**Hand-over after the visit to the regional geological survey**

Their field teams want a folding geological compass: a pocket compass with a sighting mirror in its lid, a level and a clinometer. They take bearings, strike and dip on rock faces all day, often with one hand on the rock. We expect to sell 2,000 a year, as a middle-priced professional instrument. Cost matters, but a doubtful reading loses the customer.

- **Carrying:** it rides in their padded belt pouch. Closed, it may be up to 90 x 75 x 23 mm and 220 g, with a cord for the wrist.
- **Bearings:** divisions of 1 degree on a scale at least 50 mm across. Play in the scale may shift a reading by half a degree at most. The needle should settle within a minute. The reading must stay when the compass is taken off the rock, and the needle's bearing must be spared while walking.
- **Dip:** any slope up to vertical, either way, in 1 degree divisions, without a hand on the scale.
- **Edges:** the base and both long sides serve as measuring faces.
- **Declination:** they work in several regions and need 25 degrees of correction either way, set in the field without opening the case. It must not drift in the pouch.
- **Handling:** the lid opens flat and stays at any angle, yet moves with 3 N at its front edge. Working the needle takes no more than 3 N. A gloved thumb may push any control with 50 N without harm.
- **Surroundings:** -20 to 50 °C, dust and blown grit. It won't be put under water.

The maker is a small instrument machine shop. It assembles by hand, can't pay for large casting or moulding tools at this number, and has no magnetiser.

The designer's answer:

## What the field work asks for

Three readings share one case: a needle against a full circle, a plumb line against a half circle, and a level. A 50 N thumb is the largest stated load. The needle assembly weighs only about 0.6 g, so shocks and friction matter more to it than strength.

Everything near the needle must be non-magnetic. Only the needle and the pivot on its axis may be steel that a magnet draws; the springs are 316 stainless or bronze.

## Choices that set the layout

| Question | Chosen | Alternative, and why it loses |
|---|---|---|
| Needle chamber | dry | Liquid damps better, but about 25 ml swells by some 1.8 ml over 70 K (0.001 per K). That needs a bellows and liquid-tight controls. |
| Clinometer | pendulum under the needle | Beside it, the same 57 mm well and 28 mm half circle would take 85 mm before walls and hinge. The limit is 90, so both scales would have to shrink. |
| Needle lock | press to free | A lock worked by the lid frees the needle whenever the lid is open, so it can't keep a reading. |
| Declination | ring turned by a sunk pinion | An exposed bezel can be knocked round in the pouch. |
| Case | milled from extrusion | Casting needs two large tools, and the drafted measuring faces would still need milling. |

The case closes to 80 x 67 x 20.3 mm. Its 63 mm well mouth leaves 2 mm of wall at each side, so the scale is nearly as large as the width allows.

## Five layers in one well

Heights are above the base, in millimetres.

| Layer | Height |
|---|---|
| Clinometer dial | 3.0 to 3.6 |
| Pendulum | 4.2 to 5.0 |
| Release arm, at rest | 7.6 to 9.6 |
| Azimuth ring | 10.0 to 11.0 |
| Window | 13.1 to 14.6 |

The free needle's top is at 10.4, 0.6 below the ring's face. Its tips are 0.5 mm from the ring's bore, which keeps parallax small. At that bore one degree is 25.5 x 0.01745 = 0.45 mm, against strokes 0.15 wide. Bare strokes would have to be counted, so both scales have figures 1.35 mm high at every ten degrees. The dial's run from 0, at the case's left side, to 90 both ways.

The jewel's cup is about 1.4 mm above the needle's centre of gravity, so the needle hangs level. A copper foil weight slides along one arm to cancel the field's dip in each region.

## Freeing and holding the needle

At rest a 0.1 mm bronze leaf pushes a sleeve up under the hub and holds the hub against the window. The jewel is then 0.7 mm off the pivot. Pressing the button lowers a 2 mm arm, which takes up 0.3 mm of free travel and then bends the leaf down. The needle lands and turns freely. Letting go clamps it at its reading.

The stroke is 1.35 mm. The button stands 2.2 mm proud and ends 0.85 mm proud, with its foot on the cover. A hard push therefore goes into the cover and not into the arm or leaf.

The button spring has 0.3 mm wire, a 3.3 mm mean diameter and 6 coils: 70,000 x 0.3⁴ / (8 x 3.3³ x 6) = 0.33 N/mm. Squeezed by 3.7 to 5.05 mm, it gives 1.2 to 1.7 N. Leaf and seal add to that.

## A plumb line that doesn't stick

The pendulum's bush turns on the pivot's ground journal. With 0.15 friction, a 0.6 mm journal radius and the centre of gravity 15 mm out, it sticks within 0.15 x 0.6 / 15 = 0.006 rad, or 0.34 degree. The level and the leaf stand outside its working half circle.

## Setting declination through a sealed case

The ring has 152 teeth on its rim, hidden under the window seat. A 17-tooth pinion, turned from below, moves it 40 degrees a turn. The pinion's O-ring is squeezed from 1.5 to 1.2 mm; it seals the bore, and its friction holds the setting. Grease on the track steadies the ring.

The track is 0.08 mm wider than the rim, and both are held within 0.015 either way after anodising, as the hard coat can add 0.05 to the rim. With 0.2 the ring's 0.1 mm float alone would shift a reading by 0.22 degree either way from its middle, and all the play together by about 0.55, or 0.7 at the loosest. A close track could bind a laser-cut rim, so the rim is turned true before hobbing. The pinion's pilot has 0.05 mm of room in its hole.

Short strokes along the ring's rim run 25 degrees either side of north. They pass a white line in the window seat's bore, at the sight pin and only 0.1 mm above them, which keeps parallax small. East declination is set on the side of the 10, west on that of the 350.

## A lid that stays where it is put

Lid plate and mirror weigh about 48 g at 36 mm from the hinge: 0.048 x 9.81 x 0.036 = 0.017 N m. A disc spring clamps the right knuckle with 125 N between two bronze washers. The spring presses with its inner edge, 3.1 mm from the axis, so at 0.1 friction that gives 125 x 0.1 x (3.1 + 3.65) mm = 0.08 N m. A plainly tightened screw would make the grip depend on a few hundredths of a millimetre; with the spring, 0.1 mm of error changes the force by about 30 N.

Shut, the lid rests on the body's front edge. Open, its rear edge meets the body's back, and the sides line up over 143 mm.

## Glass, grit and cold

The glass stands on a sponge gasket squeezed from 1.5 to 1 mm, under a snap ring. The gasket takes up the scatter in glass thickness. A push on the glass ends on the seat's land after 0.3 mm.

## Materials and processes at 2,000 a year

| Pieces | Material | Process, and what it asks |
|---|---|---|
| Body, lid | 6063-T6 | saw from extrusion, mill, blast, anodise; one section along the hinge, round pocket corners |
| Ring | 5052-H32 | laser cut, turn the rim true, hob, engrave, hard anodise, fill; teeth run right through |
| Dial, cover | 5052-H32 | laser cut, anodise; the dial is also engraved and filled, the cover countersunk; stock thicknesses |
| Window seat | 6061-T6 | turn, cut the index line, black anodise, fill the line with white |
| Post, pinion, button, arm, sleeve, bush, hinge screws, sight pin | brass C360 | turn; the arm's hole in the button is milled and the arm's key socket broached; the pinion is hobbed and needs a neck for the hob |
| Hub | brass C260 | turn, stake; ductile tail |
| Pendulum | brass C260 | laser cut, drill, paint; webs no thinner than the sheet |
| Pivot | stainless 420 | turn, harden, grind |
| Needle | tool steel O1 | laser cut, harden, grind, blacken; magnetised outside the shop |
| Leaf | phosphor bronze | laser cut, bend on 1.5 mm radius, stress relieve |
| Thrust washer | phosphor bronze | laser cut |
| Snap ring | phosphor bronze | bend from wire; a gap, so that it can be wound in one end first |
| Balance weight | copper | laser cut, fold |
| Gasket, pad, button seal | EPDM sponge | laser cut from one 1.5 mm sheet |
| Level holder | ABS | a small injection mould; draft, even walls |
| Button spring | stainless 316 | coil |

Bought: window, mirror, jewel, level vial, small screws, disc spring, friction washer, O-ring, lanyard and its pin.

## Building from the floor up

1. Bond in the sight pin. Fit dial, post and pendulum.
2. Fit pad, level holder, vial and screws; trim the level.
3. Fit the leaf, then the button, and screw the arm into it from inside the well.
4. Press in the pivot; add the sleeve and ring.
5. From below, fit pinion, button spring and cover.
6. Stake the hub to the needle and cement in the jewel. Once it is back from magnetising, balance it and lower it on.
7. Bond in the window seat, with its white line held on the sight pin by a jig. Add gasket, glass and snap ring.
8. Hang the lid, bond the mirror with its line on the sight pin, and pin the cord.

## Verdict against the hand-over note

| Target | Verdict |
|---|---|
| 90 x 75 x 23 mm closed | met: 80 x 67 x 20.3 |
| 220 g | met: body 99, lid 41, two glasses 27, the rest about 35; about 200 g |
| Wrist cord | met: looped round a 2.5 mm pin across a corner slot |
| 1 degree divisions, 50 mm scale | met: 360 strokes, on a circle from 51 to 54.2 mm across |
| Scale play of half a degree | **missed:** at the loosest the ring floats 0.055 mm either way and the pinion 0.045, and half the backlash is 0.08. That shifts the scale by 0.055 / 25.5 and turns it by (0.055 + 0.045 + 0.08) / 30.4, together 0.0081 rad or 0.46 degree from the middle of the play. Set at one end of it, the ring can move twice as far, 0.93 degree. A light bronze spring must be added to take up the play in track and teeth |
| Settles in a minute | **missed for wide swings:** an estimated 30 s from 10 degrees, 60 to 75 s from 30. Tapping the button brakes it. Copper close to the needle's tips must add eddy-current damping; how much, and where it leaves the dip scale in view, has to be tried. |
| Reading held, bearing spared | met: 0.7 mm lift, held with 18 times the weight lifted, while steps bring only a few g |
| Dip to vertical both ways | met: free from -95 to +110 degrees |
| Measuring faces | met for bearings and strike: flat base, two straight sides. **Missed** for dip on the right side: the scale covers one half circle, so dip is read with the case on its left side. A full circle would need another place for level and leaf, so the survey must be asked whether the left side alone will do |
| 25 degrees of declination | met: the ring turns all round and has strokes for 25 either way; drift to be tested |
| Lid flat, holds, 3 N | opens 180 degrees; friction is an estimated 0.06 to 0.17 N m. With the lid's weight that is at most (0.17 + 0.017) / 0.0715 = 2.6 N at the edge, to be tested |
| Needle release up to 3 N | an estimated 2.6 N with a dry seal, to be tested |
| 50 N on a control | met for the button: 50 x 13 / 4 = 163 N mm on an 8 x 2 mm strip of cover is 31 MPa. The pinion's head lies 0.4 mm inside the base; if a thumb still reaches it, the pilot meets the end of its hole after 0.1 mm, at 50 / 3.3 = 15 MPa. Both alloys yield only at about 160 MPa or more. |
| -20 to 50 °C, grit | to be tested; the case is not watertight |
| Middle price | not costed; material, machining and hand assembly have to be priced before release |

Two weak spots remain:

- The leaf holds the needle with about 0.12 N, 18 times the weight of needle and sleeve. A harder knock reaches the pivot, so the padded pouch is part of the protection. If a drop test in it blunts the point, the leaf must be made stronger.
- The leaf's root works at an estimated 345 MPa at most, with little fatigue margin, and needs a cycling test.

The model that follows still has the three misses, in scale play, in settling and in dip on the right side, and can't be released until they are settled.

design.py (build123d, millimetres) builds the pieces and their assembly, and ends with product, the parts list, where each made piece names the folder of its shop programs. Its other words: bodies: what moves as one, the first standing still; joins: how the copies of a body hold; joints: a tree, each at 0 in the pose drawn; after: joints that move first; holds_by: the pair that keeps a setting, or hand, or load; flexible: thin and springy; stops: copies that meet at the end of a range; couples: gears, screws, belts and cables; followers: pushed along until they touch; springs: their two ends; cables: drawn only; order: each copy with the way it comes from, and how far; show: about six seconds of the product at work; limbs: a latch, tab or flap that bends as part of its piece; yearly: how many are made in a year; spec: the ratings, loads, sizes and flows of such a product. Part 1 of 2:

FILE: design.py
"""Folding geological compass, lying open. The origin is on the floor under the needle's pivot."""
from math import acos, cos, degrees, radians, sin, tan

from build123d import *


# Throughout
PLAY = 0.05  # off a running or bonded shaft
PITCH, RELIEF = {1.6: 0.35, 2: 0.4, 4: 0.7}, 1.2  # ISO coarse threads, and the relief behind each
EDGE, LEAD, BREAK = 0.3, 0.2, 0.1  # chamfers of heads, of pins' ends, and of thin walls
SLOT_W, SLOT_DEPTH = 1, 1  # screwdriver slots
FOAM_T, FOAM_GAP = 1.5, 1  # sponge sheet, and the gap that the level's pad and the window's gasket are squeezed to

# Case and hinge
WIDTH, FRONT, HINGE_Y = 67, 35, 36.5
TOP, LID_T, FLOOR, LID_CORNER = 16, 4, 3, 3
KNUCKLE_R, KNUCKLE_W, KNUCKLE_CHAMFER, HINGE_GAP = 8.5, 10, 0.7, 0.3
HINGE_DROP = KNUCKLE_R - LID_T
BARREL_R = HINGE_DROP - HINGE_GAP
HINGE_Z, KNUCKLE_X = TOP - BARREL_R, WIDTH / 2 - KNUCKLE_W
BARREL_X, NOTCH_Y = KNUCKLE_X - HINGE_GAP, HINGE_Y - KNUCKLE_R - HINGE_GAP
LID_L = FRONT + HINGE_Y
SHUT = 180 + degrees(HINGE_GAP / LID_L)  # the lid stays clear at the hinge and lands on its front edge
HINGE_BORE, HINGE_SUNK, HINGE_THREAD, HINGE_THREAD_L, HINGE_TAP_L, HINGE_DRILL_L = 6, 2, 4, 7, 8.5, 10.5
HEAD_BORE, HEAD_DEPTH, HEAD_D, HEAD_T, THRUST_BORE = 13.4, 3.2, 13, 2, 6.2
SHIM_D, SHIM_T = 12, 0.3  # DIN 988
DISC_D, DISC_BORE, DISC_T, DISC_FREE, DISC_GAP = 12.5, 6.2, 0.35, 0.8, 0.55  # DIN 2093 C, which pushes 125 N in this gap
HEAD_SEAT, SHOULDER_X = WIDTH / 2 - HEAD_DEPTH, BARREL_X - HINGE_SUNK
SHOULDER_L = HEAD_SEAT + SHIM_T + DISC_GAP - SHOULDER_X

# Lid
POCKET_D, MIRROR_D, MIRROR_Y, PEEP_D, PEEP_Y, LINE_W = 63, 62, 36, 9, 9, 0.5
SCOOP_R, SCOOP_REACH, SIGHT_GROOVE_W, RECESS_D = 10, 3.4, 3, 6
POCKET_DEPTH, MIRROR_T, SCOOP_DEPTH, SIGHT_GROOVE_DEPTH, RECESS_DEPTH, RECESS_POINT = 2.2, 2, 1.3, 2, 2.2, 140

# Well, from the top down
MOUTH_D, PRY_D, PRY_R, PRY_ANGLE, SEAT_BORE = 63, 4, 31, 140, 59.8
SNAP_W, SNAP_GAP, SNAP_ANGLE, RING_BORE, DECLINATION = 1.4, 2, 260, 51, 5
LIP, GROOVE_W, SNAP_D, SNAP_T, SNAP_R, SNAP_PRELOAD = 0.6, 0.9, 64, 0.8, 0.3, 15
GLASS_D, GLASS_T, RING_T, WELL_D, DIAL_D, DIAL_T = 62.8, 1.5, 1, 57, 56.8, 0.6
SEAT_H, SEAT_LAND, LAND_GAP, GASKET_D = 2, 0.3, 0.3, 63.4  # the seat's land stays clear of glass that is 0.1 over its thickness
GLASS_Z = TOP - LIP - SNAP_T - GLASS_T
LEDGE_Z = GLASS_Z - SEAT_H
RING_Z = LEDGE_Z - RING_T - 0.1
GASKET_BORE, GASKET_Z = SEAT_BORE + 2 * SEAT_LAND, GLASS_Z - FOAM_GAP
DIAL_Z = FLOOR + DIAL_T
TICK_W, TICK_ANGLE = 0.15, 60  # the cutter's angle
TICK_DEPTH = TICK_W / 2 / tan(radians(TICK_ANGLE / 2))
RING_TICKS = [(a, RING_BORE / 2, 27.1 if a % 5 == 0 else 26.5) for a in range(360)]
RIM_TICKS = [(a, 29 if a % 5 == 0 else 29.25, 29.65) for a in range(-25, 26)]  # for declination
DIAL_TICKS = [(a, 22.5 if a % 10 == 0 else 23 if a % 5 == 0 else 23.6, 25.8) for a in range(90, 271)]
FIGURE_W, FIGURE_H, FIGURE_STEP = 0.7, 1.2, 1.1  # between the middles of the strokes
RING_FIGURES = [(a - 90, 28, str(a)) for a in range(0, 360, 10)]  # heads outward
DIAL_FIGURES = [(a + 90, -21.5, str(abs(a - 180))) for a in range(90, 271, 10)]  # heads inward
BARS = {"a": (0, 1), "b": (1, 0.5), "c": (1, -0.5), "d": (0, -1), "e": (-1, -0.5), "f": (-1, 0.5), "g": (0, 0)}  # a figure's strokes
DIGITS = ["abcdef", "bc", "abged", "abgcd", "fgbc", "afgcd", "afgedc", "abc", "abcdefg", "abcdfg"]
INDEX_W, INDEX_DEPTH = 0.3, 0.4  # the white line in the window's seat

# Declination drive
MODULE, RING_TEETH, PINION_TEETH, BACKLASH = 0.4, 152, 17, 0.05
RING_D, PINION_D = MODULE * (RING_TEETH + 2), MODULE * (PINION_TEETH + 2)
TRACK_D, PINION_R = RING_D + 0.08, MODULE * (RING_TEETH + PINION_TEETH) / 2  # a close track, as its play shifts the reading
PINION_ANGLE, PINION_BORE, PILOT_D, PILOT_L = -57, 8, 2.5, 1.8
PINION_HEAD, PINION_HEAD_L, JOURNAL_L, NECK_D, FACE_W = 6, 1.8, 4, 5, 1.4
SEAL_CORD, SEAL_GROOVE_D, SEAL_GROOVE_W = 1.5, 5.6, 2
PINION_DEPTH, PINION_TOP = LEDGE_Z + 0.2, LEDGE_Z - 0.2  # the bore ends below the gasket, the teeth under the window's seat
PILOT_DEPTH = PINION_TOP + PILOT_L + 0.1
COVER_AT, COVER_SIZE, COVER_R, COVER_T, COVER_DEPTH = (22.5, -23), (19, 21), 3.5, 2, 2.2
COVER_SCREWS = [(28, -29.5), (28, -16.5)]
COVER_THREAD, COVER_CLEAR, SINK_D, SINK_H, COVER_TAP_L, COVER_DRILL_L = 2, 2.2, 4.5, 1.25, 4.5, 5.7  # for ISO 10642 M2

# Post and pendulum
POST_THREAD, FLANGE_D, FLANGE_T, SOCKET_D, SOCKET_DEPTH = 4, 5.5, 0.4, 2.3, 0.8
POST_NECK_L, POST_CLEAR, POST_SUNK = 1.1, 4.4, 0.7  # the post's plain neck, and its room in the dial and the floor
BUSH_D, BUSH_PRESS, BUSH_L, BEARING_D, BEARING_PLAY, END_PLAY = 2, 0.03, 1.8, 1.2, 0.03, 0.1
PENDULUM_ANGLE, STEM_W, FRAME_AT, FRAME_W, FRAME_BAR, POINTER_R, POINTER_W = 215, 2, 23, 10.2, 0.9, 24.2, 2
PENDULUM_T, EYE_D, BOB_IN, BOB_OUT = 0.8, 4, 26, 28
SWING = [-130, 74.8]  # from the level holder to the lifter leaf
BUSH_Z, POST_THREAD_L = DIAL_Z + FLANGE_T - SOCKET_DEPTH, DIAL_Z - 0.1
PENDULUM_Z = BUSH_Z + BUSH_L - PENDULUM_T

# Needle, drawn locked against the window
NEEDLE_L, NEEDLE_W, TAPER_AT, TIP_W, BOSS_D, NEEDLE_ANGLE = 50, 2.3, 16, 0.3, 7, 27
HUB_D, CROWN_FOOT, CROWN_D, JEWEL_D, WEIGHT_AT, WEIGHT_L = 6.2, 3.6, 3, 2, 7.8, 2
NEEDLE_T, HUB_H, HUB_T, SHANK_D, STAKE_D, STAKE_T, WEIGHT_T, WEIGHT_LEG = 0.4, 2.4, 0.4, 3.2, 4, 0.3, 0.1, 1
JEWEL_T, CUP_DEPTH, CUP_ANGLE, CUP_R, THROAT_D, THROAT_CONE = 1.2, 0.75, 90, 0.15, 1.7, 0.2
LIFT, PIVOT_D, POINT_ANGLE, POINT_R = 0.7, 1, 30, 0.05
FOOT_D, FOOT_PRESS, FOOT_L, COLLAR_D, COLLAR_T = 0.8, 0.015, 2, 1.7, 0.4
NEEDLE_Z, JEWEL_Z = GLASS_Z - HUB_H, HUB_H - JEWEL_T - 0.1
PIVOT_Z, COLLAR_AT = BUSH_Z - FOOT_L, FOOT_L + BUSH_L + END_PLAY
PIVOT_L = NEEDLE_Z + JEWEL_Z + CUP_DEPTH - LIFT - PIVOT_Z

# Needle lock
LOCK_ANGLE, BUTTON_R, BUTTON_D, ARM_D = -40, 35.3, 5.5, 2
BUTTON_PROUD, STROKE, FREE_TRAVEL = 2.2, 1.35, 0.3
ARM_TIP, ARM_SLOT_W, ARM_SUNK, ARM_THREAD, ARM_THREAD_L, KEY_AF, KEY_DEPTH, KEY_HOLE = 1.5, 2.5, 2, 1.6, 3.2, 0.9, 1.2, 1.8
SPRING_D, SPRING_WIRE, SPRING_L, SPRING_FREE, SPRING_COILS, SPRING_BORE = 3.6, 0.3, 4.8, 8.5, 6, 4
WIPER_D, WIPER_BORE, WIPER_Z, WIPER_GROOVE_W = 6.3, 3.5, 12.4, 1.7  # the button's seal
LEAF_W, LEAF_SCREW_R, NICK_R, NICK_D = 6.3, 15, 12.4, 2.4
LEAF_T, LEAF_ROOT, LEAF_RISE, LEAF_SLOPE, LEAF_BEND_R, LEAF_EYE, LEAF_END = 0.1, 10.7, 3.6, 23, 1.5, 2.1, 1
LEAF_PRELOAD, SLEEVE_D, SLEEVE_BORE, SLEEVE_NOSE, SLEEVE_DROP = 5, 2.6, 1.1, 1.5, 1.15
LEAF_KNEE = LEAF_ROOT - LEAF_RISE / tan(radians(LEAF_SLOPE))
SLEEVE_Z = DIAL_Z + LEAF_RISE + LEAF_T
SLEEVE_L = NEEDLE_Z - STAKE_T + THROAT_CONE + (THROAT_D - SLEEVE_NOSE) / 2 - SLEEVE_Z
ARM_Z, ARM_SEAT = SLEEVE_Z + FREE_TRAVEL + ARM_D / 2, (BUTTON_D - PLAY) / 2 - ARM_SUNK
ARM_L, ARM_SLOT = BUTTON_R - ARM_SEAT - ARM_TIP, WELL_D / 2 - 0.5
BUTTON_Z = COVER_DEPTH + STROKE
BUTTON_L = TOP + BUTTON_PROUD - BUTTON_Z

# Level
LEVEL_R, LEVEL_ANGLE, VIAL_D, CIRCLE_D, HOLDER_D, EAR_R, EAR_D = 15.5, 47, 8, 4.6, 11.5, 7.9, 4.6
VIAL_H, HOLDER_H, EAR_T = 4, 3.8, 1.5
SMALL_SCREW, SMALL_CLEAR = 1.6, 2  # for ISO 7045 M1.6, with room to zero the dial and centre the leaf
HOLDER_Z = DIAL_Z + FOAM_GAP

# Pins and lanyard
SIGHT_AT, SIGHT_D, SIGHT_H, SIGHT_CONE = (0, -33.5), 2.8, 1.4, 1.1
SIGHT_HOLE, SIGHT_SUNK, PIN_L, PIN_ROOM = 1, 2.5, 12, 1  # the sight's hole lies 1.5 d from the front and from the snap ring's groove
PIN_AT, PIN_D = (-30.3, -32.6), 2.5
CORD_Z, CORD_SLOT_W, CORD_SLOT_LEG = 7.5, 3, 10.5
TOGGLE_AT, TOGGLE_ANGLE, TOGGLE_SIZE, CORD_D = (3.5, -51.2), 3, (16.3, 6.7, 5), 0.9
NOSE_L, NOSE_W, WEB_T, RIDGE_AT, GATE_AT, GATE_D = 3, 3.6, 3, (3.6, -0.8), (3.2, 2.1), 1.2
STRAP_W, STRAP_T, STRAP_BEND_R, STRAP_BEND = 4.2, 2.4, 90, 20
LOOP_LEG, LOOP_SPREAD = 100, 8


def polar(r, angle):
    return r * cos(radians(angle)), r * sin(radians(angle))


BUTTON_AT, PINION_AT, LEVEL_AT = polar(BUTTON_R, LOCK_ANGLE), polar(PINION_R, PINION_ANGLE), polar(LEVEL_R, LEVEL_ANGLE)
RECESS_AT = (BUTTON_AT[0], HINGE_Y - BUTTON_AT[1])
EARS = [polar(EAR_R, a) for a in (60, 180, 300)]
LEVEL_SCREWS = [tuple(Vector(LEVEL_AT) + Vector(ear).rotate(Axis.Z, LEVEL_ANGLE))[:2] for ear in EARS]
LEAF_SCREW = polar(LEAF_SCREW_R, LOCK_ANGLE)
UP = (Align.CENTER, Align.CENTER, Align.MIN)
CUT = Mode.SUBTRACT


def rod(d, z0, z1, at=(0, 0), mode=Mode.ADD):
    """An upright cylinder in the part that is being built."""
    with Locations((*at, z0)):
        Cylinder(d / 2, z1 - z0, align=UP, mode=mode)


def rim(part, z):
    """The largest circle of a turned part at height z."""
    return part.edges().filter_by(GeomType.CIRCLE).filter_by_position(Axis.Z, z - 0.001, z + 0.001).sort_by(SortBy.RADIUS)[-1]


def stud(d, length):
    """A male thread with its relief and lead-in, hanging from z = 0."""
    with BuildPart() as part:
        rod(d, -length, -RELIEF)
        rod(d - 1.3 * PITCH[d], -RELIEF, 0)
        chamfer(rim(part, -length), 0.6 * PITCH[d])
    return part.part


def point(d, angle, r, length):
    """A rod with a conical point that is rounded to r, hanging from its tip at z = 0."""
    apex = r / sin(radians(angle / 2)) - r
    shoulder = apex - d / 2 / tan(radians(angle / 2))
    with BuildPart() as part:
        with BuildSketch(Plane.XZ) as side:
            Polygon((d / 2, -length), (d / 2, shoulder), (0, apex), (-d / 2, shoulder), (-d / 2, -length), align=None)
            fillet(side.vertices().sort_by(Axis.Y)[-1], r)
            split(bisect_by=Plane.YZ)
        revolve(axis=Axis.Z)
    return part.part


def gear(teeth):
    """The outline of a 20 degree spur gear, with a tooth on +x."""
    pitch = MODULE * teeth / 2
    base, root, tip = pitch * cos(radians(20)), pitch - 1.25 * MODULE, pitch + MODULE
    involute = lambda r: tan(acos(min(1, base / r))) - acos(min(1, base / r))
    flank = [(r, 90 / teeth + degrees(involute(pitch) - involute(r) - BACKLASH / 2 / pitch)) for r in (root, pitch, tip)]
    rise, fall = [polar(r, -half) for r, half in flank], [polar(r, half) for r, half in flank]
    with BuildLine() as tooth:
        ThreePointArc(rise)
        Line(rise[2], fall[2])
        ThreePointArc(fall)
        Line(fall[0], polar(root, 360 / teeth - flank[0][1]))
    return Face(Wire([place * edge for place in PolarLocations(0, teeth) for edge in tooth.edges()]))


def ticks(marks, top):
    """The V-grooves of a scale, which are filled with black after anodising."""
    vee = Face(Wire.make_polygon([(0, -TICK_W, TICK_DEPTH), (0, 0, -TICK_DEPTH), (0, TICK_W, TICK_DEPTH)]))
    return [Rot(0, 0, a) * Pos(r0 - TICK_W / 2, 0, top) * Solid.extrude(vee, (r1 - r0 + TICK_W, 0, 0)) for a, r0, r1 in marks]


def digit(bars):
    """The outline of a digit that is made of straight strokes."""
    with BuildSketch() as shape:
        for x, y in [BARS[bar] for bar in bars]:
            with Locations((x * FIGURE_W / 2, y * FIGURE_H / 2)):
                Rectangle(TICK_W if x else FIGURE_W + TICK_W, FIGURE_H / 2 + TICK_W if x else TICK_W)
    return shape.sketch


def figures(marks, top):
    """The figures of a scale, engraved and filled like its strokes; the cutter's V is left off."""
    digits = [digit(bars).faces() for bars in DIGITS]
    return [Rot(0, 0, turn) * Pos((i - (len(text) - 1) / 2) * FIGURE_STEP, r, top - TICK_DEPTH) * Solid.extrude(face, (0, 0, 2 * TICK_DEPTH))
            for turn, r, text in marks for i, c in enumerate(text) for face in digits[int(c)]]


def body_section():
    """The extruded section of the body, in y and z."""
    with BuildSketch() as section:
        with Locations((-FRONT, 0)):
            Rectangle(LID_L, TOP, align=Align.MIN)
        with Locations((HINGE_Y, HINGE_Z)):
            Circle(BARREL_R)
    return section.sketch


def make_body():
    with BuildPart() as body:
        extrude(Plane.YZ * body_section(), WIDTH / 2, both=True)
        # Room for the lid's knuckles and inside corners
        with BuildSketch():
            with Locations((BARREL_X, NOTCH_Y)):
                Rectangle(2 * KNUCKLE_W, 2 * KNUCKLE_R, align=Align.MIN)
            mirror(about=Plane.YZ)
        extrude(amount=TOP, mode=CUT)
        with BuildSketch():
            Polygon((BARREL_X, HINGE_Y), (BARREL_X - LID_CORNER, HINGE_Y), (BARREL_X, HINGE_Y - LID_CORNER), align=None)
            mirror(about=Plane.YZ)
        extrude(amount=TOP - 2 * BARREL_R, mode=CUT)
        with Locations(*[Plane((s * BARREL_X, HINGE_Y, HINGE_Z), z_dir=(s, 0, 0)) for s in (1, -1)]):
            CounterBoreHole(HINGE_THREAD / 2, HINGE_BORE / 2, HINGE_SUNK, HINGE_SUNK + HINGE_TAP_L)
            Hole((HINGE_THREAD - PITCH[HINGE_THREAD]) / 2, HINGE_SUNK + HINGE_DRILL_L)
        # Well
        rod(MOUTH_D, LEDGE_Z, TOP, mode=CUT)
        rod(TRACK_D, RING_Z, TOP, mode=CUT)
        rod(WELL_D, FLOOR, TOP, mode=CUT)
        rod(SNAP_D, TOP - LIP - GROOVE_W, TOP - LIP, mode=CUT)
        rod(PRY_D, TOP - LIP - GROOVE_W, TOP, polar(PRY_R, PRY_ANGLE), CUT)
        rod(POST_THREAD, 0, FLOOR, mode=CUT)
        rod(POST_CLEAR, FLOOR - POST_SUNK, FLOOR, mode=CUT)
        for at in [LEAF_SCREW, *LEVEL_SCREWS]:
            rod(SMALL_SCREW, 0, FLOOR, at, CUT)
        # Button, pins and the lanyard's slot
        rod(BUTTON_D, 0, TOP, BUTTON_AT, CUT)
        rod(SIGHT_HOLE, TOP - SIGHT_SUNK - PIN_ROOM, TOP, SIGHT_AT, CUT)
        rod(PIN_D, TOP - PIN_L - PIN_ROOM, TOP, PIN_AT, CUT)
        with BuildSketch(Plane((-WIDTH / 2, -FRONT, CORD_Z))):
            Polygon((0, 0), (CORD_SLOT_LEG, 0), (0, CORD_SLOT_LEG), align=None)
        extrude(amount=CORD_SLOT_W / 2, both=True, mode=CUT)
        # From below: the cover's recess, the arm's slot and the pinion's bore
        with BuildSketch():
            with Locations(COVER_AT):
                RectangleRounded(*COVER_SIZE, COVER_R)
        extrude(amount=COVER_DEPTH, mode=CUT)
        with BuildSketch():
            SlotArc(Edge.make_line(polar(ARM_SLOT, LOCK_ANGLE), BUTTON_AT), ARM_SLOT_W)
        extrude(amount=ARM_Z + ARM_D / 2, mode=CUT)
        rod(PINION_BORE, 0, PINION_DEPTH, PINION_AT, CUT)
        rod(PILOT_D, 0, PILOT_DEPTH, PINION_AT, CUT)
        for at in COVER_SCREWS:
            rod(COVER_THREAD, 0, COVER_DEPTH + COVER_TAP_L, at, CUT)
            rod(COVER_THREAD - PITCH[COVER_THREAD], 0, COVER_DEPTH + COVER_DRILL_L, at, CUT)
        # Lead-ins for the two seals
        mouths = Vector(*BUTTON_AT, TOP), Vector(*PINION_AT, COVER_DEPTH)
        chamfer(body.edges().filter_by(GeomType.CIRCLE).filter_by(lambda e: e.arc_center in mouths), EDGE)
    return body.part


def lid_section():
    """The extruded section of the lid, in y and z about the hinge."""
    with BuildSketch() as section:
        Circle(KNUCKLE_R)
        with Locations((0, -KNUCKLE_R)):
            Rectangle(KNUCKLE_R, KNUCKLE_R, align=Align.MIN)
            Rectangle(LID_L, LID_T, align=Align.MIN)
    return section.sketch

def make_lid():
    face = -HINGE_DROP
    with BuildPart() as lid:
        # Knuckles, chamfered over their crowns
        with BuildSketch(Plane.YZ.offset(KNUCKLE_X)):
            Circle(KNUCKLE_R)
            Rectangle(2 * KNUCKLE_R, KNUCKLE_R, align=(Align.CENTER, Align.MAX))
        extrude(amount=KNUCKLE_W)
        chamfer(lid.edges().filter_by(Plane.YZ).filter_by(lambda e: e.center().Z > 0.1 - KNUCKLE_R), KNUCKLE_CHAMFER)
        mirror(about=Plane.YZ)
        extrude(Plane.YZ * lid_section(), WIDTH / 2, both=True, mode=Mode.INTERSECT)
        # Plate
        with Locations((0, 0, -KNUCKLE_R)):
            Box(WIDTH, LID_L, LID_T, align=(Align.CENTER, Align.MIN, Align.MIN))
        with BuildSketch(Plane.XY.offset(face)):  # the cutter's corners
            Rectangle(2 * KNUCKLE_X, LID_CORNER, align=(Align.CENTER, Align.MAX))
            with Locations((0, -LID_CORNER)):
                SlotOverall(2 * KNUCKLE_X, 2 * LID_CORNER, mode=CUT)
        extrude(amount=-LID_T)
        with Locations(*[Plane((s * WIDTH / 2, 0, 0), z_dir=(s, 0, 0)) for s in (1, -1)]):
            CounterBoreHole(HINGE_BORE / 2, HEAD_BORE / 2, HEAD_DEPTH, KNUCKLE_W + 1)
        # Mirror pocket, peep hole, thumbnail scoop, and room for the sight pin and the button
        rod(POCKET_D, face - POCKET_DEPTH, face, (0, MIRROR_Y), CUT)
        rod(PEEP_D, -KNUCKLE_R, face, (0, PEEP_Y), CUT)
        rod(2 * SCOOP_R, face - SCOOP_DEPTH, face, (0, LID_L + SCOOP_R - SCOOP_REACH), CUT)
        with BuildSketch(Plane.XZ.offset(-LID_L)):
            with Locations((0, face)):
                SlotOverall(2 * SIGHT_GROOVE_DEPTH, SIGHT_GROOVE_W, rotation=90)
        extrude(amount=LID_L - MIRROR_Y, mode=CUT)
        rod(RECESS_D, face - RECESS_DEPTH, face, RECESS_AT, CUT)
        with Locations(Pos(*RECESS_AT, face - RECESS_DEPTH) * Rot(180, 0, 0)):
            Cone(RECESS_D / 2, 0, RECESS_D / 2 / tan(radians(RECESS_POINT / 2)), align=UP, mode=CUT)
    return lid.part


def make_hinge_screw():
    """Its shoulder is centred in the barrel and tightened there, which leaves the disc spring its gap"""
    with BuildPart() as screw:
        add(stud(HINGE_THREAD, HINGE_THREAD_L))
        rod(HINGE_BORE - PLAY, 0, SHOULDER_L)
        rod(HEAD_D, SHOULDER_L, SHOULDER_L + HEAD_T)
        chamfer(rim(screw, SHOULDER_L + HEAD_T), EDGE)
        with Locations((0, 0, SHOULDER_L + HEAD_T)):
            Box(HEAD_D, SLOT_W, 2 * SLOT_DEPTH, mode=CUT)
    return screw.part


def make_disc_spring():
    """Drawn unloaded, into the screw's head. It clamps the right knuckle against the barrel, which brakes the lid and places it sideways"""
    with BuildPart() as disc:
        with BuildSketch(Plane.XZ):
            Polygon((DISC_BORE / 2, 0), (DISC_D / 2, DISC_FREE - DISC_T), (DISC_D / 2, DISC_FREE), (DISC_BORE / 2, DISC_T), align=None)
        revolve(axis=Axis.Z)
    return disc.part

def make_ring():
    """Its teeth lie under the window's seat, which keeps it down; damping grease on its track keeps it from rattling"""
    with BuildPart() as ring:
        extrude(gear(RING_TEETH), RING_T)
        Hole(RING_BORE / 2)
        add(ticks(RING_TICKS + RIM_TICKS, RING_T) + figures(RING_FIGURES, RING_T), mode=CUT)
    return ring.part


def make_dial():
    with BuildPart() as dial:
        rod(DIAL_D, 0, DIAL_T)
        Hole(POST_CLEAR / 2)
        with Locations(LEAF_SCREW, *LEVEL_SCREWS):
            Hole(SMALL_CLEAR / 2)
        add(ticks(DIAL_TICKS, DIAL_T) + figures(DIAL_FIGURES, DIAL_T), mode=CUT)
    return dial.part


def make_pinion():
    """Turned with a screwdriver from below, it sets the ring for declination"""
    top, groove = PINION_TOP - COVER_DEPTH, (JOURNAL_L - SEAL_GROOVE_W) / 2
    with BuildPart() as pinion:
        rod(PINION_HEAD - 2 * PLAY, -PINION_HEAD_L, 0)
        rod(PINION_BORE - 2 * PLAY, 0, groove)
        rod(SEAL_GROOVE_D, groove, groove + SEAL_GROOVE_W)
        rod(PINION_BORE - 2 * PLAY, groove + SEAL_GROOVE_W, JOURNAL_L)
        rod(NECK_D, JOURNAL_L, top)
        rod(PILOT_D - PLAY, top, top + PILOT_L)
        chamfer([rim(pinion, -PINION_HEAD_L), rim(pinion, top + PILOT_L)], LEAD)
        extrude(Plane.XY.offset(top - FACE_W) * gear(PINION_TEETH), FACE_W)
        with Locations((0, 0, -PINION_HEAD_L)):
            Box(PINION_HEAD, SLOT_W, 2 * SLOT_DEPTH, mode=CUT)
    return pinion.part


def make_cover():
    with BuildPart() as cover:
        with BuildSketch():
            RectangleRounded(COVER_SIZE[0] - 0.4, COVER_SIZE[1] - 0.4, COVER_R - 0.2)
        extrude(amount=COVER_T)
        with Locations(Vector(PINION_AT) - COVER_AT):
            Hole(PINION_HEAD / 2 + 0.1)
        with Locations(*[Location(Vector(at) - COVER_AT, (180, 0, 0)) for at in COVER_SCREWS]):
            CounterSinkHole(COVER_CLEAR / 2, SINK_D / 2, counter_sink_angle=90)
    return cover.part


def make_post():
    """Tightened to 0.3 N m by the slot in its foot, from below; its thread stops under the socket that takes the pendulum's bush"""
    with BuildPart() as post:
        rod(FLANGE_D, 0, FLANGE_T)
        rod(POST_THREAD, -POST_THREAD_L, 0)
        chamfer(rim(post, -POST_THREAD_L), 0.6 * PITCH[POST_THREAD])
        with Locations((0, 0, FLANGE_T)):
            CounterBoreHole(FOOT_D / 2, SOCKET_D / 2, SOCKET_DEPTH)
        with Locations((0, 0, -POST_THREAD_L)):
            Box(POST_THREAD, SLOT_W, 2 * SLOT_DEPTH, mode=CUT)
    return post.part


def make_tube(d, bore, length):
    with BuildPart() as tube:
        rod(d, 0, length)
        Hole(bore / 2)
    return tube.part


def make_thrust_washer():
    return make_tube(2 * BARREL_R, THRUST_BORE, HINGE_GAP)


def make_bush():
    """Pressed flush into the pendulum, it keeps this square on the pivot when the case leans"""
    with BuildPart() as bush:
        add(make_tube(BUSH_D + BUSH_PRESS, BEARING_D, BUSH_L))
        chamfer(rim(bush, 0), LEAD)
    return bush.part


def make_sleeve():
    """Its cone centres the lifted hub"""
    with BuildPart() as sleeve:
        add(make_tube(SLEEVE_D, SLEEVE_BORE, SLEEVE_L))
        chamfer(rim(sleeve, SLEEVE_L), (SLEEVE_D - SLEEVE_NOSE) / 2)
    return sleeve.part


def make_window_seat():
    """It stands on the well's ledge, covers the ring's teeth and carries the gasket in its rebate; its land stops the glass if that is pushed in."""
    with BuildPart() as seat:
        rod(MOUTH_D - 2 * PLAY, 0, SEAT_H - FOAM_GAP)
        rod(GASKET_BORE, 0, SEAT_H - LAND_GAP)
        Hole(SEAT_BORE / 2)
        with Locations((0, -SEAT_BORE / 2, 0)):  # the index for declination, filled with white
            Box(INDEX_W, 2 * INDEX_DEPTH, 2 * SEAT_H, mode=CUT)
    return seat.part


def make_gasket():
    """It bears on the well's wall, holds the glass up against the snap ring and takes up the scatter of their sizes"""
    return make_tube(GASKET_D, GASKET_BORE, FOAM_T)


def make_button_seal():
    """Greased, and squeezed between the button's groove and its bore"""
    return make_tube(WIPER_D, WIPER_BORE, FOAM_T)


def make_spring():
    return make_tube(SPRING_D, SPRING_D - 2 * SPRING_WIRE, SPRING_L)


def make_pivot():
    """Pressed into the post up to its shoulder. The pendulum turns on its ground journal, under the collar"""
    with BuildPart() as pivot:
        rod(FOOT_D + FOOT_PRESS, 0, FOOT_L)
        chamfer(rim(pivot, 0), BREAK)
        rod(BEARING_D - BEARING_PLAY, FOOT_L, COLLAR_AT)
        rod(COLLAR_D, COLLAR_AT, COLLAR_AT + COLLAR_T)
        with Locations((0, 0, PIVOT_L)):
            add(point(PIVOT_D, POINT_ANGLE, POINT_R, PIVOT_L - COLLAR_AT))
    return pivot.part


def make_pendulum():
    with BuildPart() as pendulum:
        with BuildSketch() as outline:
            for width, end, mode in ((FRAME_W, BOB_OUT, Mode.ADD), (FRAME_W - 2 * FRAME_BAR, BOB_IN, CUT)):
                with BuildSketch(mode=mode):
                    SlotArc(Edge.make_line((FRAME_AT, 0), (2 * FRAME_AT, 0)), width)
                    Circle(end, mode=Mode.INTERSECT)
            Rectangle(FRAME_AT - FRAME_W / 2 + FRAME_BAR / 2, STEM_W, align=(Align.MIN, Align.CENTER))
            Circle(EYE_D / 2)
            fillet(outline.vertices().filter_by(lambda v: abs(abs(v.Y) - STEM_W / 2) < 0.001), 2)
            Polygon((POINTER_R, 0), (BOB_IN, -POINTER_W / 2), (BOB_IN, POINTER_W / 2), align=None)
        extrude(amount=PENDULUM_T)
        Hole(BUSH_D / 2)
    return pendulum.part


def make_needle():
    """Glass-hard, and magnetised along its length; the weight marks its south arm."""
    with BuildPart() as needle:
        with BuildSketch():
            half = [(TAPER_AT, -NEEDLE_W / 2), (NEEDLE_L / 2, -TIP_W / 2), (NEEDLE_L / 2, TIP_W / 2), (TAPER_AT, NEEDLE_W / 2)]
            Polygon(*half, *[(-x, -y) for x, y in half], align=None)
            Circle(BOSS_D / 2)
        extrude(amount=NEEDLE_T)
        Hole(SHANK_D / 2 + PLAY)
    return needle.part


def make_hub(tail_d=STAKE_D, tail_l=STAKE_T):
    """The crown holds the jewel high, so that the needle hangs well under the point. The tail is staked under the needle."""
    flange = NEEDLE_T + HUB_T
    with BuildPart() as hub:
        rod(tail_d, -tail_l, 0)
        rod(SHANK_D, 0, NEEDLE_T)
        rod(HUB_D, NEEDLE_T, flange)
        chamfer(rim(hub, flange), LEAD)
        with Locations((0, 0, flange)):
            Cone(CROWN_FOOT / 2, CROWN_D / 2, HUB_H - flange, align=UP)
        Hole(THROAT_D / 2)
        rod(JEWEL_D, JEWEL_Z, HUB_H, mode=CUT)
        if tail_d > SHANK_D:  # the staking punch's pilot keeps the throat open and cones its mouth
            with Locations((0, 0, -tail_l)):
                Cone(THROAT_D / 2 + THROAT_CONE, THROAT_D / 2, THROAT_CONE, align=UP, mode=CUT)
    return hub.part


def make_jewel():
    with BuildPart() as jewel:
        rod(JEWEL_D - PLAY, 0, JEWEL_T)
        add(point(JEWEL_D, CUP_ANGLE, CUP_R, JEWEL_T).translate((0, 0, CUP_DEPTH)), mode=CUT)
    return jewel.part


def make_weight():
    """A foil folded round both edges of the needle, and slid along it to cancel the field's dip."""
    with BuildPart() as weight:
        with BuildSketch(Plane.YZ):
            SlotCenterToCenter(NEEDLE_W, NEEDLE_T + 2 * WEIGHT_T)
            SlotCenterToCenter(NEEDLE_W, NEEDLE_T, mode=CUT)
            Rectangle(NEEDLE_W - 2 * WEIGHT_LEG, 1, align=(Align.CENTER, Align.MAX), mode=CUT)
        extrude(amount=WEIGHT_L / 2, both=True)
    return weight.part


def make_leaf():
    """Bent LEAF_PRELOAD degrees steeper than it sits and stress relieved, it holds the needle against the window with 0.12 N, 18 times the weight that it lifts."""
    lift = LEAF_T * tan(radians(LEAF_SLOPE / 2))
    with BuildPart() as leaf:
        with BuildSketch(Plane.XZ) as side:
            under = [(-LEAF_W, LEAF_RISE), (LEAF_KNEE, LEAF_RISE), (LEAF_ROOT, 0), (LEAF_SCREW_R + LEAF_W, 0)]
            Polygon(*under, *[(x + lift, z + LEAF_T) for x, z in reversed(under)], align=None)
            for x, r in ((LEAF_KNEE, 0), (LEAF_KNEE + lift, LEAF_T), (LEAF_ROOT, LEAF_T), (LEAF_ROOT + lift, 0)):
                fillet(side.vertices().filter_by(lambda v: abs(v.X - x) < 0.001), LEAF_BEND_R + r)
        extrude(amount=LEAF_W, both=True)
        with BuildSketch():
            SlotArc(Edge.make_line((LEAF_END, 0), (LEAF_SCREW_R, 0)), LEAF_W)
            Circle(LEAF_EYE / 2, mode=CUT)
            with Locations((NICK_R, LEAF_W / 2), (NICK_R, -LEAF_W / 2)):
                Circle(NICK_D / 2, mode=CUT)
            with Locations((LEAF_SCREW_R, 0)):
                Circle(SMALL_CLEAR / 2, mode=CUT)
        extrude(amount=TOP, mode=Mode.INTERSECT)
    return leaf.part


def make_button():
    with BuildPart() as button:
        rod(BUTTON_D - PLAY, 0, BUTTON_L)
        chamfer(rim(button, BUTTON_L), EDGE)
        chamfer(rim(button, 0), BREAK)
        rod(SPRING_BORE, 0, SPRING_L - STROKE, mode=CUT)
        with Locations((0, 0, WIPER_Z - BUTTON_Z)):
            add(make_tube(BUTTON_D, WIPER_BORE, WIPER_GROOVE_W), mode=CUT)
        with Locations(Plane((-ARM_SEAT - ARM_SUNK, 0, ARM_Z - BUTTON_Z), z_dir=(-1, 0, 0))):
            CounterBoreHole(ARM_THREAD / 2, (ARM_D + PLAY) / 2, ARM_SUNK)
    return button.part


def make_arm():
    """Screwed into the button up to its shoulder by a hexagon key in its tip, and bonded on thread and seat; it presses the leaf down and so frees the needle."""
    with BuildPart() as arm:
        rod(ARM_D, 0, ARM_L)
        chamfer(rim(arm, ARM_L), BREAK)
        add(stud(ARM_THREAD, ARM_THREAD_L))
        rod(KEY_AF, ARM_L - KEY_HOLE, ARM_L, mode=CUT)
        with BuildSketch(Plane.XY.offset(ARM_L)):
            RegularPolygon(KEY_AF / 2, 6, major_radius=False)
        extrude(amount=-KEY_DEPTH, mode=CUT)
    return arm.part


def holder_outline():
    with BuildSketch() as outline:
        Circle(HOLDER_D / 2)
        for ear in EARS:
            SlotArc(Edge.make_line((0, 0), ear), EAR_D)
        fillet(outline.vertices().filter_by(lambda v: abs(Vector(v).length - HOLDER_D / 2) < 0.001), 1)
        with Locations(EARS):
            Circle(SMALL_CLEAR / 2, mode=CUT)
    return outline.sketch


def make_holder():
    with BuildPart() as holder:
        extrude(holder_outline(), EAR_T)
        with BuildSketch(Plane.XY.offset(EAR_T)):
            Circle(HOLDER_D / 2 - 0.1)
        extrude(amount=HOLDER_H - EAR_T, taper=1)
        fillet(rim(holder, HOLDER_H), 0.5)
        with BuildSketch():
            Circle(VIAL_D / 2 + PLAY)
        extrude(amount=HOLDER_H, taper=-0.6, mode=CUT)
    return holder.part


def make_pad():
    with BuildPart() as pad:
        extrude(holder_outline(), FOAM_T)
    return pad.part


def make_vial():
    with BuildPart() as vial:
        rod(VIAL_D, 0, VIAL_H)
        fillet(rim(vial, VIAL_H), 0.3)
        with Locations((0, 0, VIAL_H)):
            Torus(CIRCLE_D / 2, 0.15, mode=CUT)
    return vial.part


def make_snap_ring():
    with BuildPart() as ring:
        with BuildSketch(Plane.XZ):
            with Locations(((SNAP_D - SNAP_W) / 2, 0)):
                RectangleRounded(SNAP_W, SNAP_T, SNAP_R)
        revolve(axis=Axis.Z, revolution_arc=360 - SNAP_GAP)
    return ring.part


def make_window():
    with BuildPart() as window:
        rod(GLASS_D, 0, GLASS_T)
    return window.part


def make_mirror():
    with BuildPart() as glass:
        rod(MIRROR_D, 0, MIRROR_T)
        chamfer(rim(glass, MIRROR_T), 0.4)
        with BuildSketch(Plane.XZ):
            Polygon((-LINE_W / 2, MIRROR_T), (0, MIRROR_T - LINE_W), (LINE_W / 2, MIRROR_T), align=None)
        extrude(amount=MIRROR_D / 2, both=True, mode=CUT)
        rod(PEEP_D, 0, MIRROR_T, (0, PEEP_Y - MIRROR_Y), CUT)  # the unsilvered spot, drawn as an opening
    return glass.part


def make_sight_pin():
    with BuildPart() as pin:
        rod(SIGHT_HOLE - PLAY, -SIGHT_SUNK, 0)
        chamfer(rim(pin, -SIGHT_SUNK), LEAD)
        rod(SIGHT_D, 0, SIGHT_H)
        chamfer(rim(pin, SIGHT_H), SIGHT_CONE)
    return pin.part


def make_lanyard_pin():
    """ISO 8745 grooved pin; the three swages that grip in its upper half are left off"""
    with BuildPart() as pin:
        rod(PIN_D, 0, PIN_L)
        chamfer([rim(pin, 0), rim(pin, PIN_L)], 0.25)
    return pin.part

def make_toggle():
    """The moulded sleeve that joins the lanyard's cord to its strap: a flat web with a tapered nose, and a round ridge."""
    length, width, height = TOGGLE_SIZE
    with BuildPart() as toggle:
        with BuildSketch(Plane.XY.offset((height - WEB_T) / 2)) as web:
            half = [(0, -NOSE_W / 2), (NOSE_L, -width / 2), (length, -width / 2)]
            Polygon(*half, *[(x, -y) for x, y in reversed(half)], align=None)
            fillet(web.vertices().group_by(Axis.X)[1], 2 * NOSE_L)
        extrude(amount=WEB_T)
        chamfer(toggle.edges().filter_by(Plane.XY).filter_by(lambda e: e.center().X < length - 1), EDGE)
        with BuildSketch(Plane((*RIDGE_AT, height / 2))):
            SlotArc(Edge.make_line((0, 0), (length, 0)), height)
            split(bisect_by=Plane.XZ)
            split(bisect_by=Plane.YZ.offset(length - RIDGE_AT[0]), keep=Keep.BOTTOM)
        revolve(axis=Axis((*RIDGE_AT, height / 2), (1, 0, 0)))
        rod(GATE_D, (height + WEB_T) / 2 - BREAK, height, GATE_AT, CUT)
    return toggle.part


def make_strap():
    with BuildPart() as strap:
        with BuildSketch():
            with BuildLine():
                stem = JernArc((0, 0), (1, 0), STRAP_BEND_R, STRAP_BEND)
            trace(line_width=STRAP_W)
            with BuildLine():
                leg = PolarLine(stem @ 1, LOOP_LEG, STRAP_BEND)
                turn = JernArc(leg @ 1, leg % 1, LOOP_LEG * tan(radians(LOOP_SPREAD)), -180 - 2 * LOOP_SPREAD)
                Line(turn @ 1, stem @ 1)
            trace(line_width=STRAP_W)
        extrude(amount=STRAP_T)
        chamfer(strap.edges().filter_by(Plane.XY).filter_by(lambda e: e.center().X > 1), STRAP_T / 3)
    return strap.part


def make_pan_screw(length):
    """ISO 7045 M1.6."""
    with BuildPart() as screw:
        rod(SMALL_SCREW, -length, 0)
        rod(3.2, 0, 1.3)
        fillet(rim(screw, 1.3), 0.7)
        with Locations((0, 0, 1.3)):
            Box(1.7, 0.4, 1.6, mode=CUT)
            Box(0.4, 1.7, 1.6, mode=CUT)
    return screw.part


def make_cover_screw():
    """ISO 10642 M2 x 5."""
    with BuildPart() as screw:
        rod(COVER_THREAD, -5, 0)
        with Locations((0, 0, -SINK_H)):
            Cone(COVER_THREAD / 2, SINK_D / 2, SINK_H, align=UP)
        with BuildSketch():
            RegularPolygon(0.65, 6, major_radius=False)
        extrude(amount=-0.8, mode=CUT)
    return screw.part


def make_o_ring(d, cord):
    with BuildPart() as ring:
        Torus(d / 2, cord / 2)
    return ring.part


HINGE = Pos(0, HINGE_Y, HINGE_Z)
SIDES = [HINGE * Rot(0, s * 90, 0) for s in (1, -1)]
LOCK, LEVEL = Rot(0, 0, LOCK_ANGLE), Pos(LEVEL_AT) * Rot(0, 0, LEVEL_ANGLE)
NEEDLE = Pos(0, 0, NEEDLE_Z) * Rot(0, 0, NEEDLE_ANGLE)
TOGGLE = Pos(TOGGLE_AT) * Rot(0, 0, TOGGLE_ANGLE)
RING_TURN = DECLINATION - 90
PINION_TURN = PINION_ANGLE + 180 + (180 + (PINION_ANGLE - RING_TURN) * RING_TEETH) / PINION_TEETH

if __name__ == "__main__":
    hinge_screw, level_screw, cover_screw = make_hinge_screw(), make_pan_screw(5), make_cover_screw()

    assembly = Compound(children=[
        Location() * make_body(),  # Body-1
        HINGE * make_lid(),  # Lid-1
        HINGE * Pos(0, MIRROR_Y, -HINGE_DROP - POCKET_DEPTH) * make_mirror(),  # Mirror-1
        *[side * Pos(0, 0, SHOULDER_X) * hinge_screw for side in SIDES],  # Hinge screw
        SIDES[0] * Pos(0, 0, BARREL_X) * make_thrust_washer(),  # Thrust washer-1
        SIDES[0] * Pos(0, 0, HEAD_SEAT) * make_tube(SHIM_D, HINGE_BORE, SHIM_T),  # Friction washer-1
        SIDES[0] * Pos(0, 0, HEAD_SEAT + SHIM_T) * make_disc_spring(),  # Disc spring-1
        Pos(*SIGHT_AT, TOP) * make_sight_pin(),  # Sight pin-1
        Pos(*PIN_AT, TOP - PIN_L) * make_lanyard_pin(),  # Lanyard pin-1
        Pos(0, 0, FLOOR) * make_dial(),  # Dial-1
        Pos(0, 0, DIAL_Z) * make_post(),  # Post-1
        Pos(0, 0, PENDULUM_Z) * Rot(0, 0, PENDULUM_ANGLE) * make_pendulum(),  # Pendulum-1
        Pos(0, 0, BUSH_Z) * make_bush(),  # Pendulum bush-1
        Pos(0, 0, PIVOT_Z) * make_pivot(),  # Pivot-1
        LEVEL * Pos(0, 0, DIAL_Z) * make_pad(),  # Level pad-1
        LEVEL * Pos(0, 0, HOLDER_Z) * make_holder(),  # Level holder-1
        LEVEL * Pos(0, 0, HOLDER_Z) * make_vial(),  # Vial-1
        *[Pos(*at, HOLDER_Z + EAR_T) * level_screw for at in LEVEL_SCREWS],  # Level screw
        LOCK * Pos(0, 0, DIAL_Z) * make_leaf(),  # Lifter leaf-1
        Pos(*LEAF_SCREW, DIAL_Z + LEAF_T) * make_pan_screw(3),  # Leaf screw-1
        Pos(0, 0, SLEEVE_Z) * make_sleeve(),  # Lift sleeve-1
        LOCK * Pos(BUTTON_R, 0, BUTTON_Z) * make_button(),  # Button-1
        Pos(*BUTTON_AT, WIPER_Z) * make_button_seal(),  # Button seal-1
        LOCK * Pos(BUTTON_R - ARM_SEAT, 0, ARM_Z) * Rot(0, -90, 0) * make_arm(),  # Release arm-1
        Pos(*BUTTON_AT, COVER_DEPTH) * make_spring(),  # Button spring-1
        Pos(0, 0, RING_Z) * Rot(0, 0, RING_TURN) * make_ring(),  # Azimuth ring-1
        Pos(*PINION_AT, COVER_DEPTH) * Rot(0, 0, PINION_TURN) * make_pinion(),  # Pinion-1
        Pos(*PINION_AT, COVER_DEPTH + JOURNAL_L / 2) * make_o_ring((SEAL_GROOVE_D + PINION_BORE) / 2, SEAL_CORD),  # O-ring-1
        Pos(*COVER_AT, COVER_DEPTH - COVER_T) * make_cover(),  # Cover-1
        *[Pos(*at, COVER_DEPTH - COVER_T) * Rot(180, 0, 0) * cover_screw for at in COVER_SCREWS],  # Cover screw
        NEEDLE * make_needle(),  # Needle-1
        NEEDLE * make_hub(),  # Hub-1
        NEEDLE * Pos(0, 0, JEWEL_Z) * make_jewel(),  # Jewel-1
        NEEDLE * Pos(WEIGHT_AT, 0, NEEDLE_T / 2) * make_weight(),  # Balance weight-1
        Pos(0, 0, LEDGE_Z) * make_window_seat(),  # Window seat-1
        Pos(0, 0, GASKET_Z) * make_gasket(),  # Gasket-1
        Pos(0, 0, GLASS_Z) * make_window(),  # Window-1
        Pos(0, 0, TOP - LIP - SNAP_T / 2) * Rot(0, 0, SNAP_ANGLE) * make_snap_ring(),  # Snap ring-1
        TOGGLE * make_toggle(),  # Lanyard sleeve-1
        TOGGLE * Pos(TOGGLE_SIZE[0], 0, (TOGGLE_SIZE[2] - STRAP_T) / 2) * make_strap(),  # Lanyard strap-1
    ])


def made(folder, material, finish, **more):
    return {"folder": folder, "material": material, "finish": finish, **more}


def thread(male, d, start, end):
    return {"male": male, "d": d, "pitch": PITCH[d], "from": start, "to": end}


def put(*copies, way=(0, 0, 1), travel=20):
    return {"put": list(copies), "from": list(way), "travel": travel}


Z, DOWN, X, LEFT = [0, 0, 1], [0, 0, -1], [1, 0, 0], [-1, 0, 0]
CASE, BRASS, SHEET = "aluminium 6063-T6", "brass C360", "aluminium 5052-H32"
SILVER, BLACK = "#c6c6cc aluminium", "black paint"
LEAF_SWING = degrees((STROKE - FREE_TRAVEL) / (LEAF_ROOT - LEAF_KNEE))
CORD_END = ["case", [*TOGGLE_AT, TOGGLE_SIZE[2] / 2]]
LANYARD = "wrist lanyard, braided polyester"
LOCKED = ["Hinge screw-1", "Hinge screw-2", "Cover screw-1", "Cover screw-2", "Post-1", "Leaf screw-1", "Level screw-1", "Level screw-2", "Level screw-3"]

product = {
    "name": "Folding geological compass",
    "yearly": 2000,
    "pieces": {
        # Body and lid are bead-blasted before anodising
        # Nickel, also under chrome, is the electroless kind that doesn't draw the needle
        # The foam is closed-cell EPDM sponge, drawn unsqueezed
        "Body": made("body", CASE, SILVER, threads=[thread(False, POST_THREAD, [0, 0, 0], [0, 0, FLOOR - POST_SUNK]), *[
            thread(False, HINGE_THREAD, [s * SHOULDER_X, HINGE_Y, HINGE_Z], [s * (SHOULDER_X - HINGE_TAP_L), HINGE_Y, HINGE_Z]) for s in (1, -1)]]),
        "Lid": made("lid", CASE, SILVER),
        "Cover": made("cover", SHEET, SILVER),
        "Dial": made("dial", SHEET, "#d8d8dc aluminium"),
        "Azimuth ring": made("ring", SHEET, "#ccd4e2 aluminium"),  # hard anodised, to turn in the body
        "Hinge screw": made("hinge_screw", BRASS, "nickel", threads=[thread(True, HINGE_THREAD, [0, 0, -RELIEF], [0, 0, -HINGE_THREAD_L])]),
        "Thrust washer": made("thrust_washer", "phosphor bronze", "bronze"),
        "Sight pin": made("sight_pin", BRASS, BLACK),
        "Post": made("post", BRASS, "nickel", threads=[thread(True, POST_THREAD, [0, 0, -POST_NECK_L], [0, 0, -POST_THREAD_L])]),
        "Pendulum bush": made("bush", BRASS, "brass"),
        "Pivot": made("pivot", "stainless steel 420", "stainless steel"),
        "Pendulum": made("pendulum", "brass C260", BLACK),
        "Level pad": made("pad", "foam", "black rubber"),
        "Level holder": made("holder", "ABS", "black plastic"),
        "Lifter leaf": made("leaf", "phosphor bronze", BLACK),
        "Lift sleeve": made("sleeve", BRASS, "brass"),
        "Button": made("button", BRASS, "chrome", threads=[thread(False, ARM_THREAD, *[[x, 0, ARM_Z - BUTTON_Z] for x in (-ARM_SEAT, ARM_SEAT + ARM_SUNK)])]),
        "Button seal": made("button_seal", "foam", "black rubber"),
        "Release arm": made("arm", BRASS, BLACK, threads=[thread(True, ARM_THREAD, [0, 0, -RELIEF], [0, 0, -ARM_THREAD_L])]),
        "Button spring": made("spring", "stainless steel 316", "stainless steel"),
        "Pinion": made("pinion", BRASS, "brass"),
        "Needle": made("needle", "tool steel O1", "blackened steel"),
        "Hub": made("hub", "brass C260", "chrome", set=True),
        "Balance weight": made("weight", "copper", "copper"),
        "Window seat": made("window_seat", "aluminium 6061-T6", "black aluminium"),
        "Gasket": made("gasket", "foam", "black rubber"),
        "Snap ring": made("snap_ring", "phosphor bronze", "chrome", flexible=True),
        "Window": {"bought": "toughened instrument glass 62.8 x 1.5", "material": "glass", "finish": "clear"},
        "Mirror": {"bought": "sighting mirror 62 x 2, with line and clear spot", "material": "glass", "finish": "#3a3c3a chrome"},
        "Jewel": {"bought": "agate vee jewel 2 x 1.2", "material": "glass", "finish": "#c89a50 plastic"},  # polished agate
        "Vial": {"bought": "bullseye level vial 8 x 4, 40 arcminutes", "material": "acrylic", "finish": "#a8c060 plastic"},  # clear, with green liquid
        "Level screw": {"bought": "ISO7045 M1.6x5", "material": "brass", "finish": BLACK},
        "Leaf screw": {"bought": "ISO7045 M1.6x3", "material": "brass", "finish": BLACK},
        "Cover screw": {"bought": "ISO10642 M2x5", "material": "brass", "finish": "nickel"},
        "Lanyard pin": {"bought": "grooved pin ISO 8745 2.5 x 12", "material": "stainless steel 316", "finish": "stainless steel"},
        "Disc spring": {"bought": "disc spring DIN 2093 C, 12.5 x 6.2 x 0.35, 151 N", "material": "stainless steel 316", "finish": "stainless steel", "flexible": True},
        "Friction washer": {"bought": "shim ring 6 x 12 x 0.3, bronze, DIN 988", "material": "phosphor bronze", "finish": "bronze"},  # greased
        "O-ring": {"bought": "ORING 5.5x1.5", "material": "rubber NBR"},
        "Lanyard sleeve": {"bought": LANYARD, "material": "PP", "finish": "black plastic"},
        "Lanyard strap": {"bought": LANYARD, "material": "fabric", "finish": "black fabric"},
    },
    "bodies": {
        "case": ["Body-1"],
        "lid": ["Lid-1", "Mirror-1", "Friction washer-1"],
        "needle": ["Needle-1", "Hub-1", "Jewel-1", "Balance weight-1"],
        "sleeve": ["Lift sleeve-1"],
        "button": ["Button-1", "Button seal-1", "Release arm-1"],
        "pendulum": ["Pendulum-1", "Pendulum bush-1"],
        "ring": ["Azimuth ring-1"],
        "pinion": ["Pinion-1", "O-ring-1"],
    },
    "joins": [
        ["Lanyard pin-1", "Body-1", "press"], ["Hub-1", "Needle-1", "stake"], ["Balance weight-1", "Needle-1", "crimp"], ["Snap ring-1", "Body-1", "snap"],
        ["Sight pin-1", "Body-1", "glue"], ["Vial-1", "Level holder-1", "glue"], ["Jewel-1", "Hub-1", "glue"],
        ["Mirror-1", "Lid-1", "glue"],  # silicone in the gap round its rim; a jig holds its line on the sight pin while it cures
        ["Window seat-1", "Body-1", "glue"],  # a drop at its outer edge, clear of the ring; a jig holds its line on the sight pin
        ["Pendulum bush-1", "Pendulum-1", "press"], ["Pivot-1", "Post-1", "press"],
        ["Release arm-1", "Button-1", "glue"],  # retaining compound, put on the arm's bare thread and seat only; tightened to 0.03 N m
        ["Cover-1", "Body-1", "glue"],  # bedded in sealant that stays soft
        *[[screw, "Body-1", "glue"] for screw in LOCKED],  # thread locker, which also seals the floor's five holes
    ],
    "joints": [
        {"name": "lid", "type": "hinge", "on": "case", "moves": "lid", "at": [0, HINGE_Y, HINGE_Z], "axis": X, "range": [0, SHUT], "holds_by": ["Disc spring-1", "Friction washer-1"]},
        {"name": "button", "type": "slide", "on": "case", "moves": "button", "at": [*BUTTON_AT, ARM_Z], "axis": DOWN, "range": [0, STROKE]},
        {"name": "sleeve", "type": "slide", "on": "case", "moves": "sleeve", "at": [0, 0, SLEEVE_Z], "axis": Z, "range": [-SLEEVE_DROP, 0]},
        {"name": "needle", "type": "turn-slide", "on": "case", "moves": "needle", "at": [0, 0, NEEDLE_Z], "axis": Z, "range": {"slide": [-LIFT, 0]},
         "after": {"button": STROKE}, "holds_by": "load"},  # the earth's field turns it, and the leaf clamps it once the button is up
        {"name": "pendulum", "type": "hinge", "on": "case", "moves": "pendulum", "at": [0, 0, PENDULUM_Z], "axis": Z, "range": SWING,
         "holds_by": "load"},  # its own weight turns it when the case stands on its side
        {"name": "pinion", "type": "hinge", "on": "case", "moves": "pinion", "at": [*PINION_AT, COVER_DEPTH], "axis": Z, "holds_by": ["O-ring-1", "Body-1"]},
        {"name": "ring", "type": "hinge", "on": "case", "moves": "ring", "at": [0, 0, RING_Z], "axis": Z},
    ],
    "limbs": [{"name": "leaf", "of": "Lifter leaf-1", "box": [[-LEAF_W, -LEAF_W, -1], [LEAF_ROOT, LEAF_W, TOP]],
               "at": [*polar(LEAF_ROOT, LOCK_ANGLE), DIAL_Z + LEAF_T / 2], "axis": [*polar(1, LOCK_ANGLE - 90), 0], "range": [0, LEAF_SWING + 0.2]}],
    "followers": [
        {"joint": "leaf", "between": ["leaf", "Release arm-1"], "toward": -1},
        {"joint": "sleeve", "between": ["Lift sleeve-1", "leaf"], "toward": -1},
        {"joint": "needle.slide", "between": ["Hub-1", "Lift sleeve-1"], "toward": -1},
    ],
    "couples": [{"follows": "ring", "drive": "pinion", "ratio": -PINION_TEETH / RING_TEETH, "between": ["Azimuth ring-1", "Pinion-1"]}],
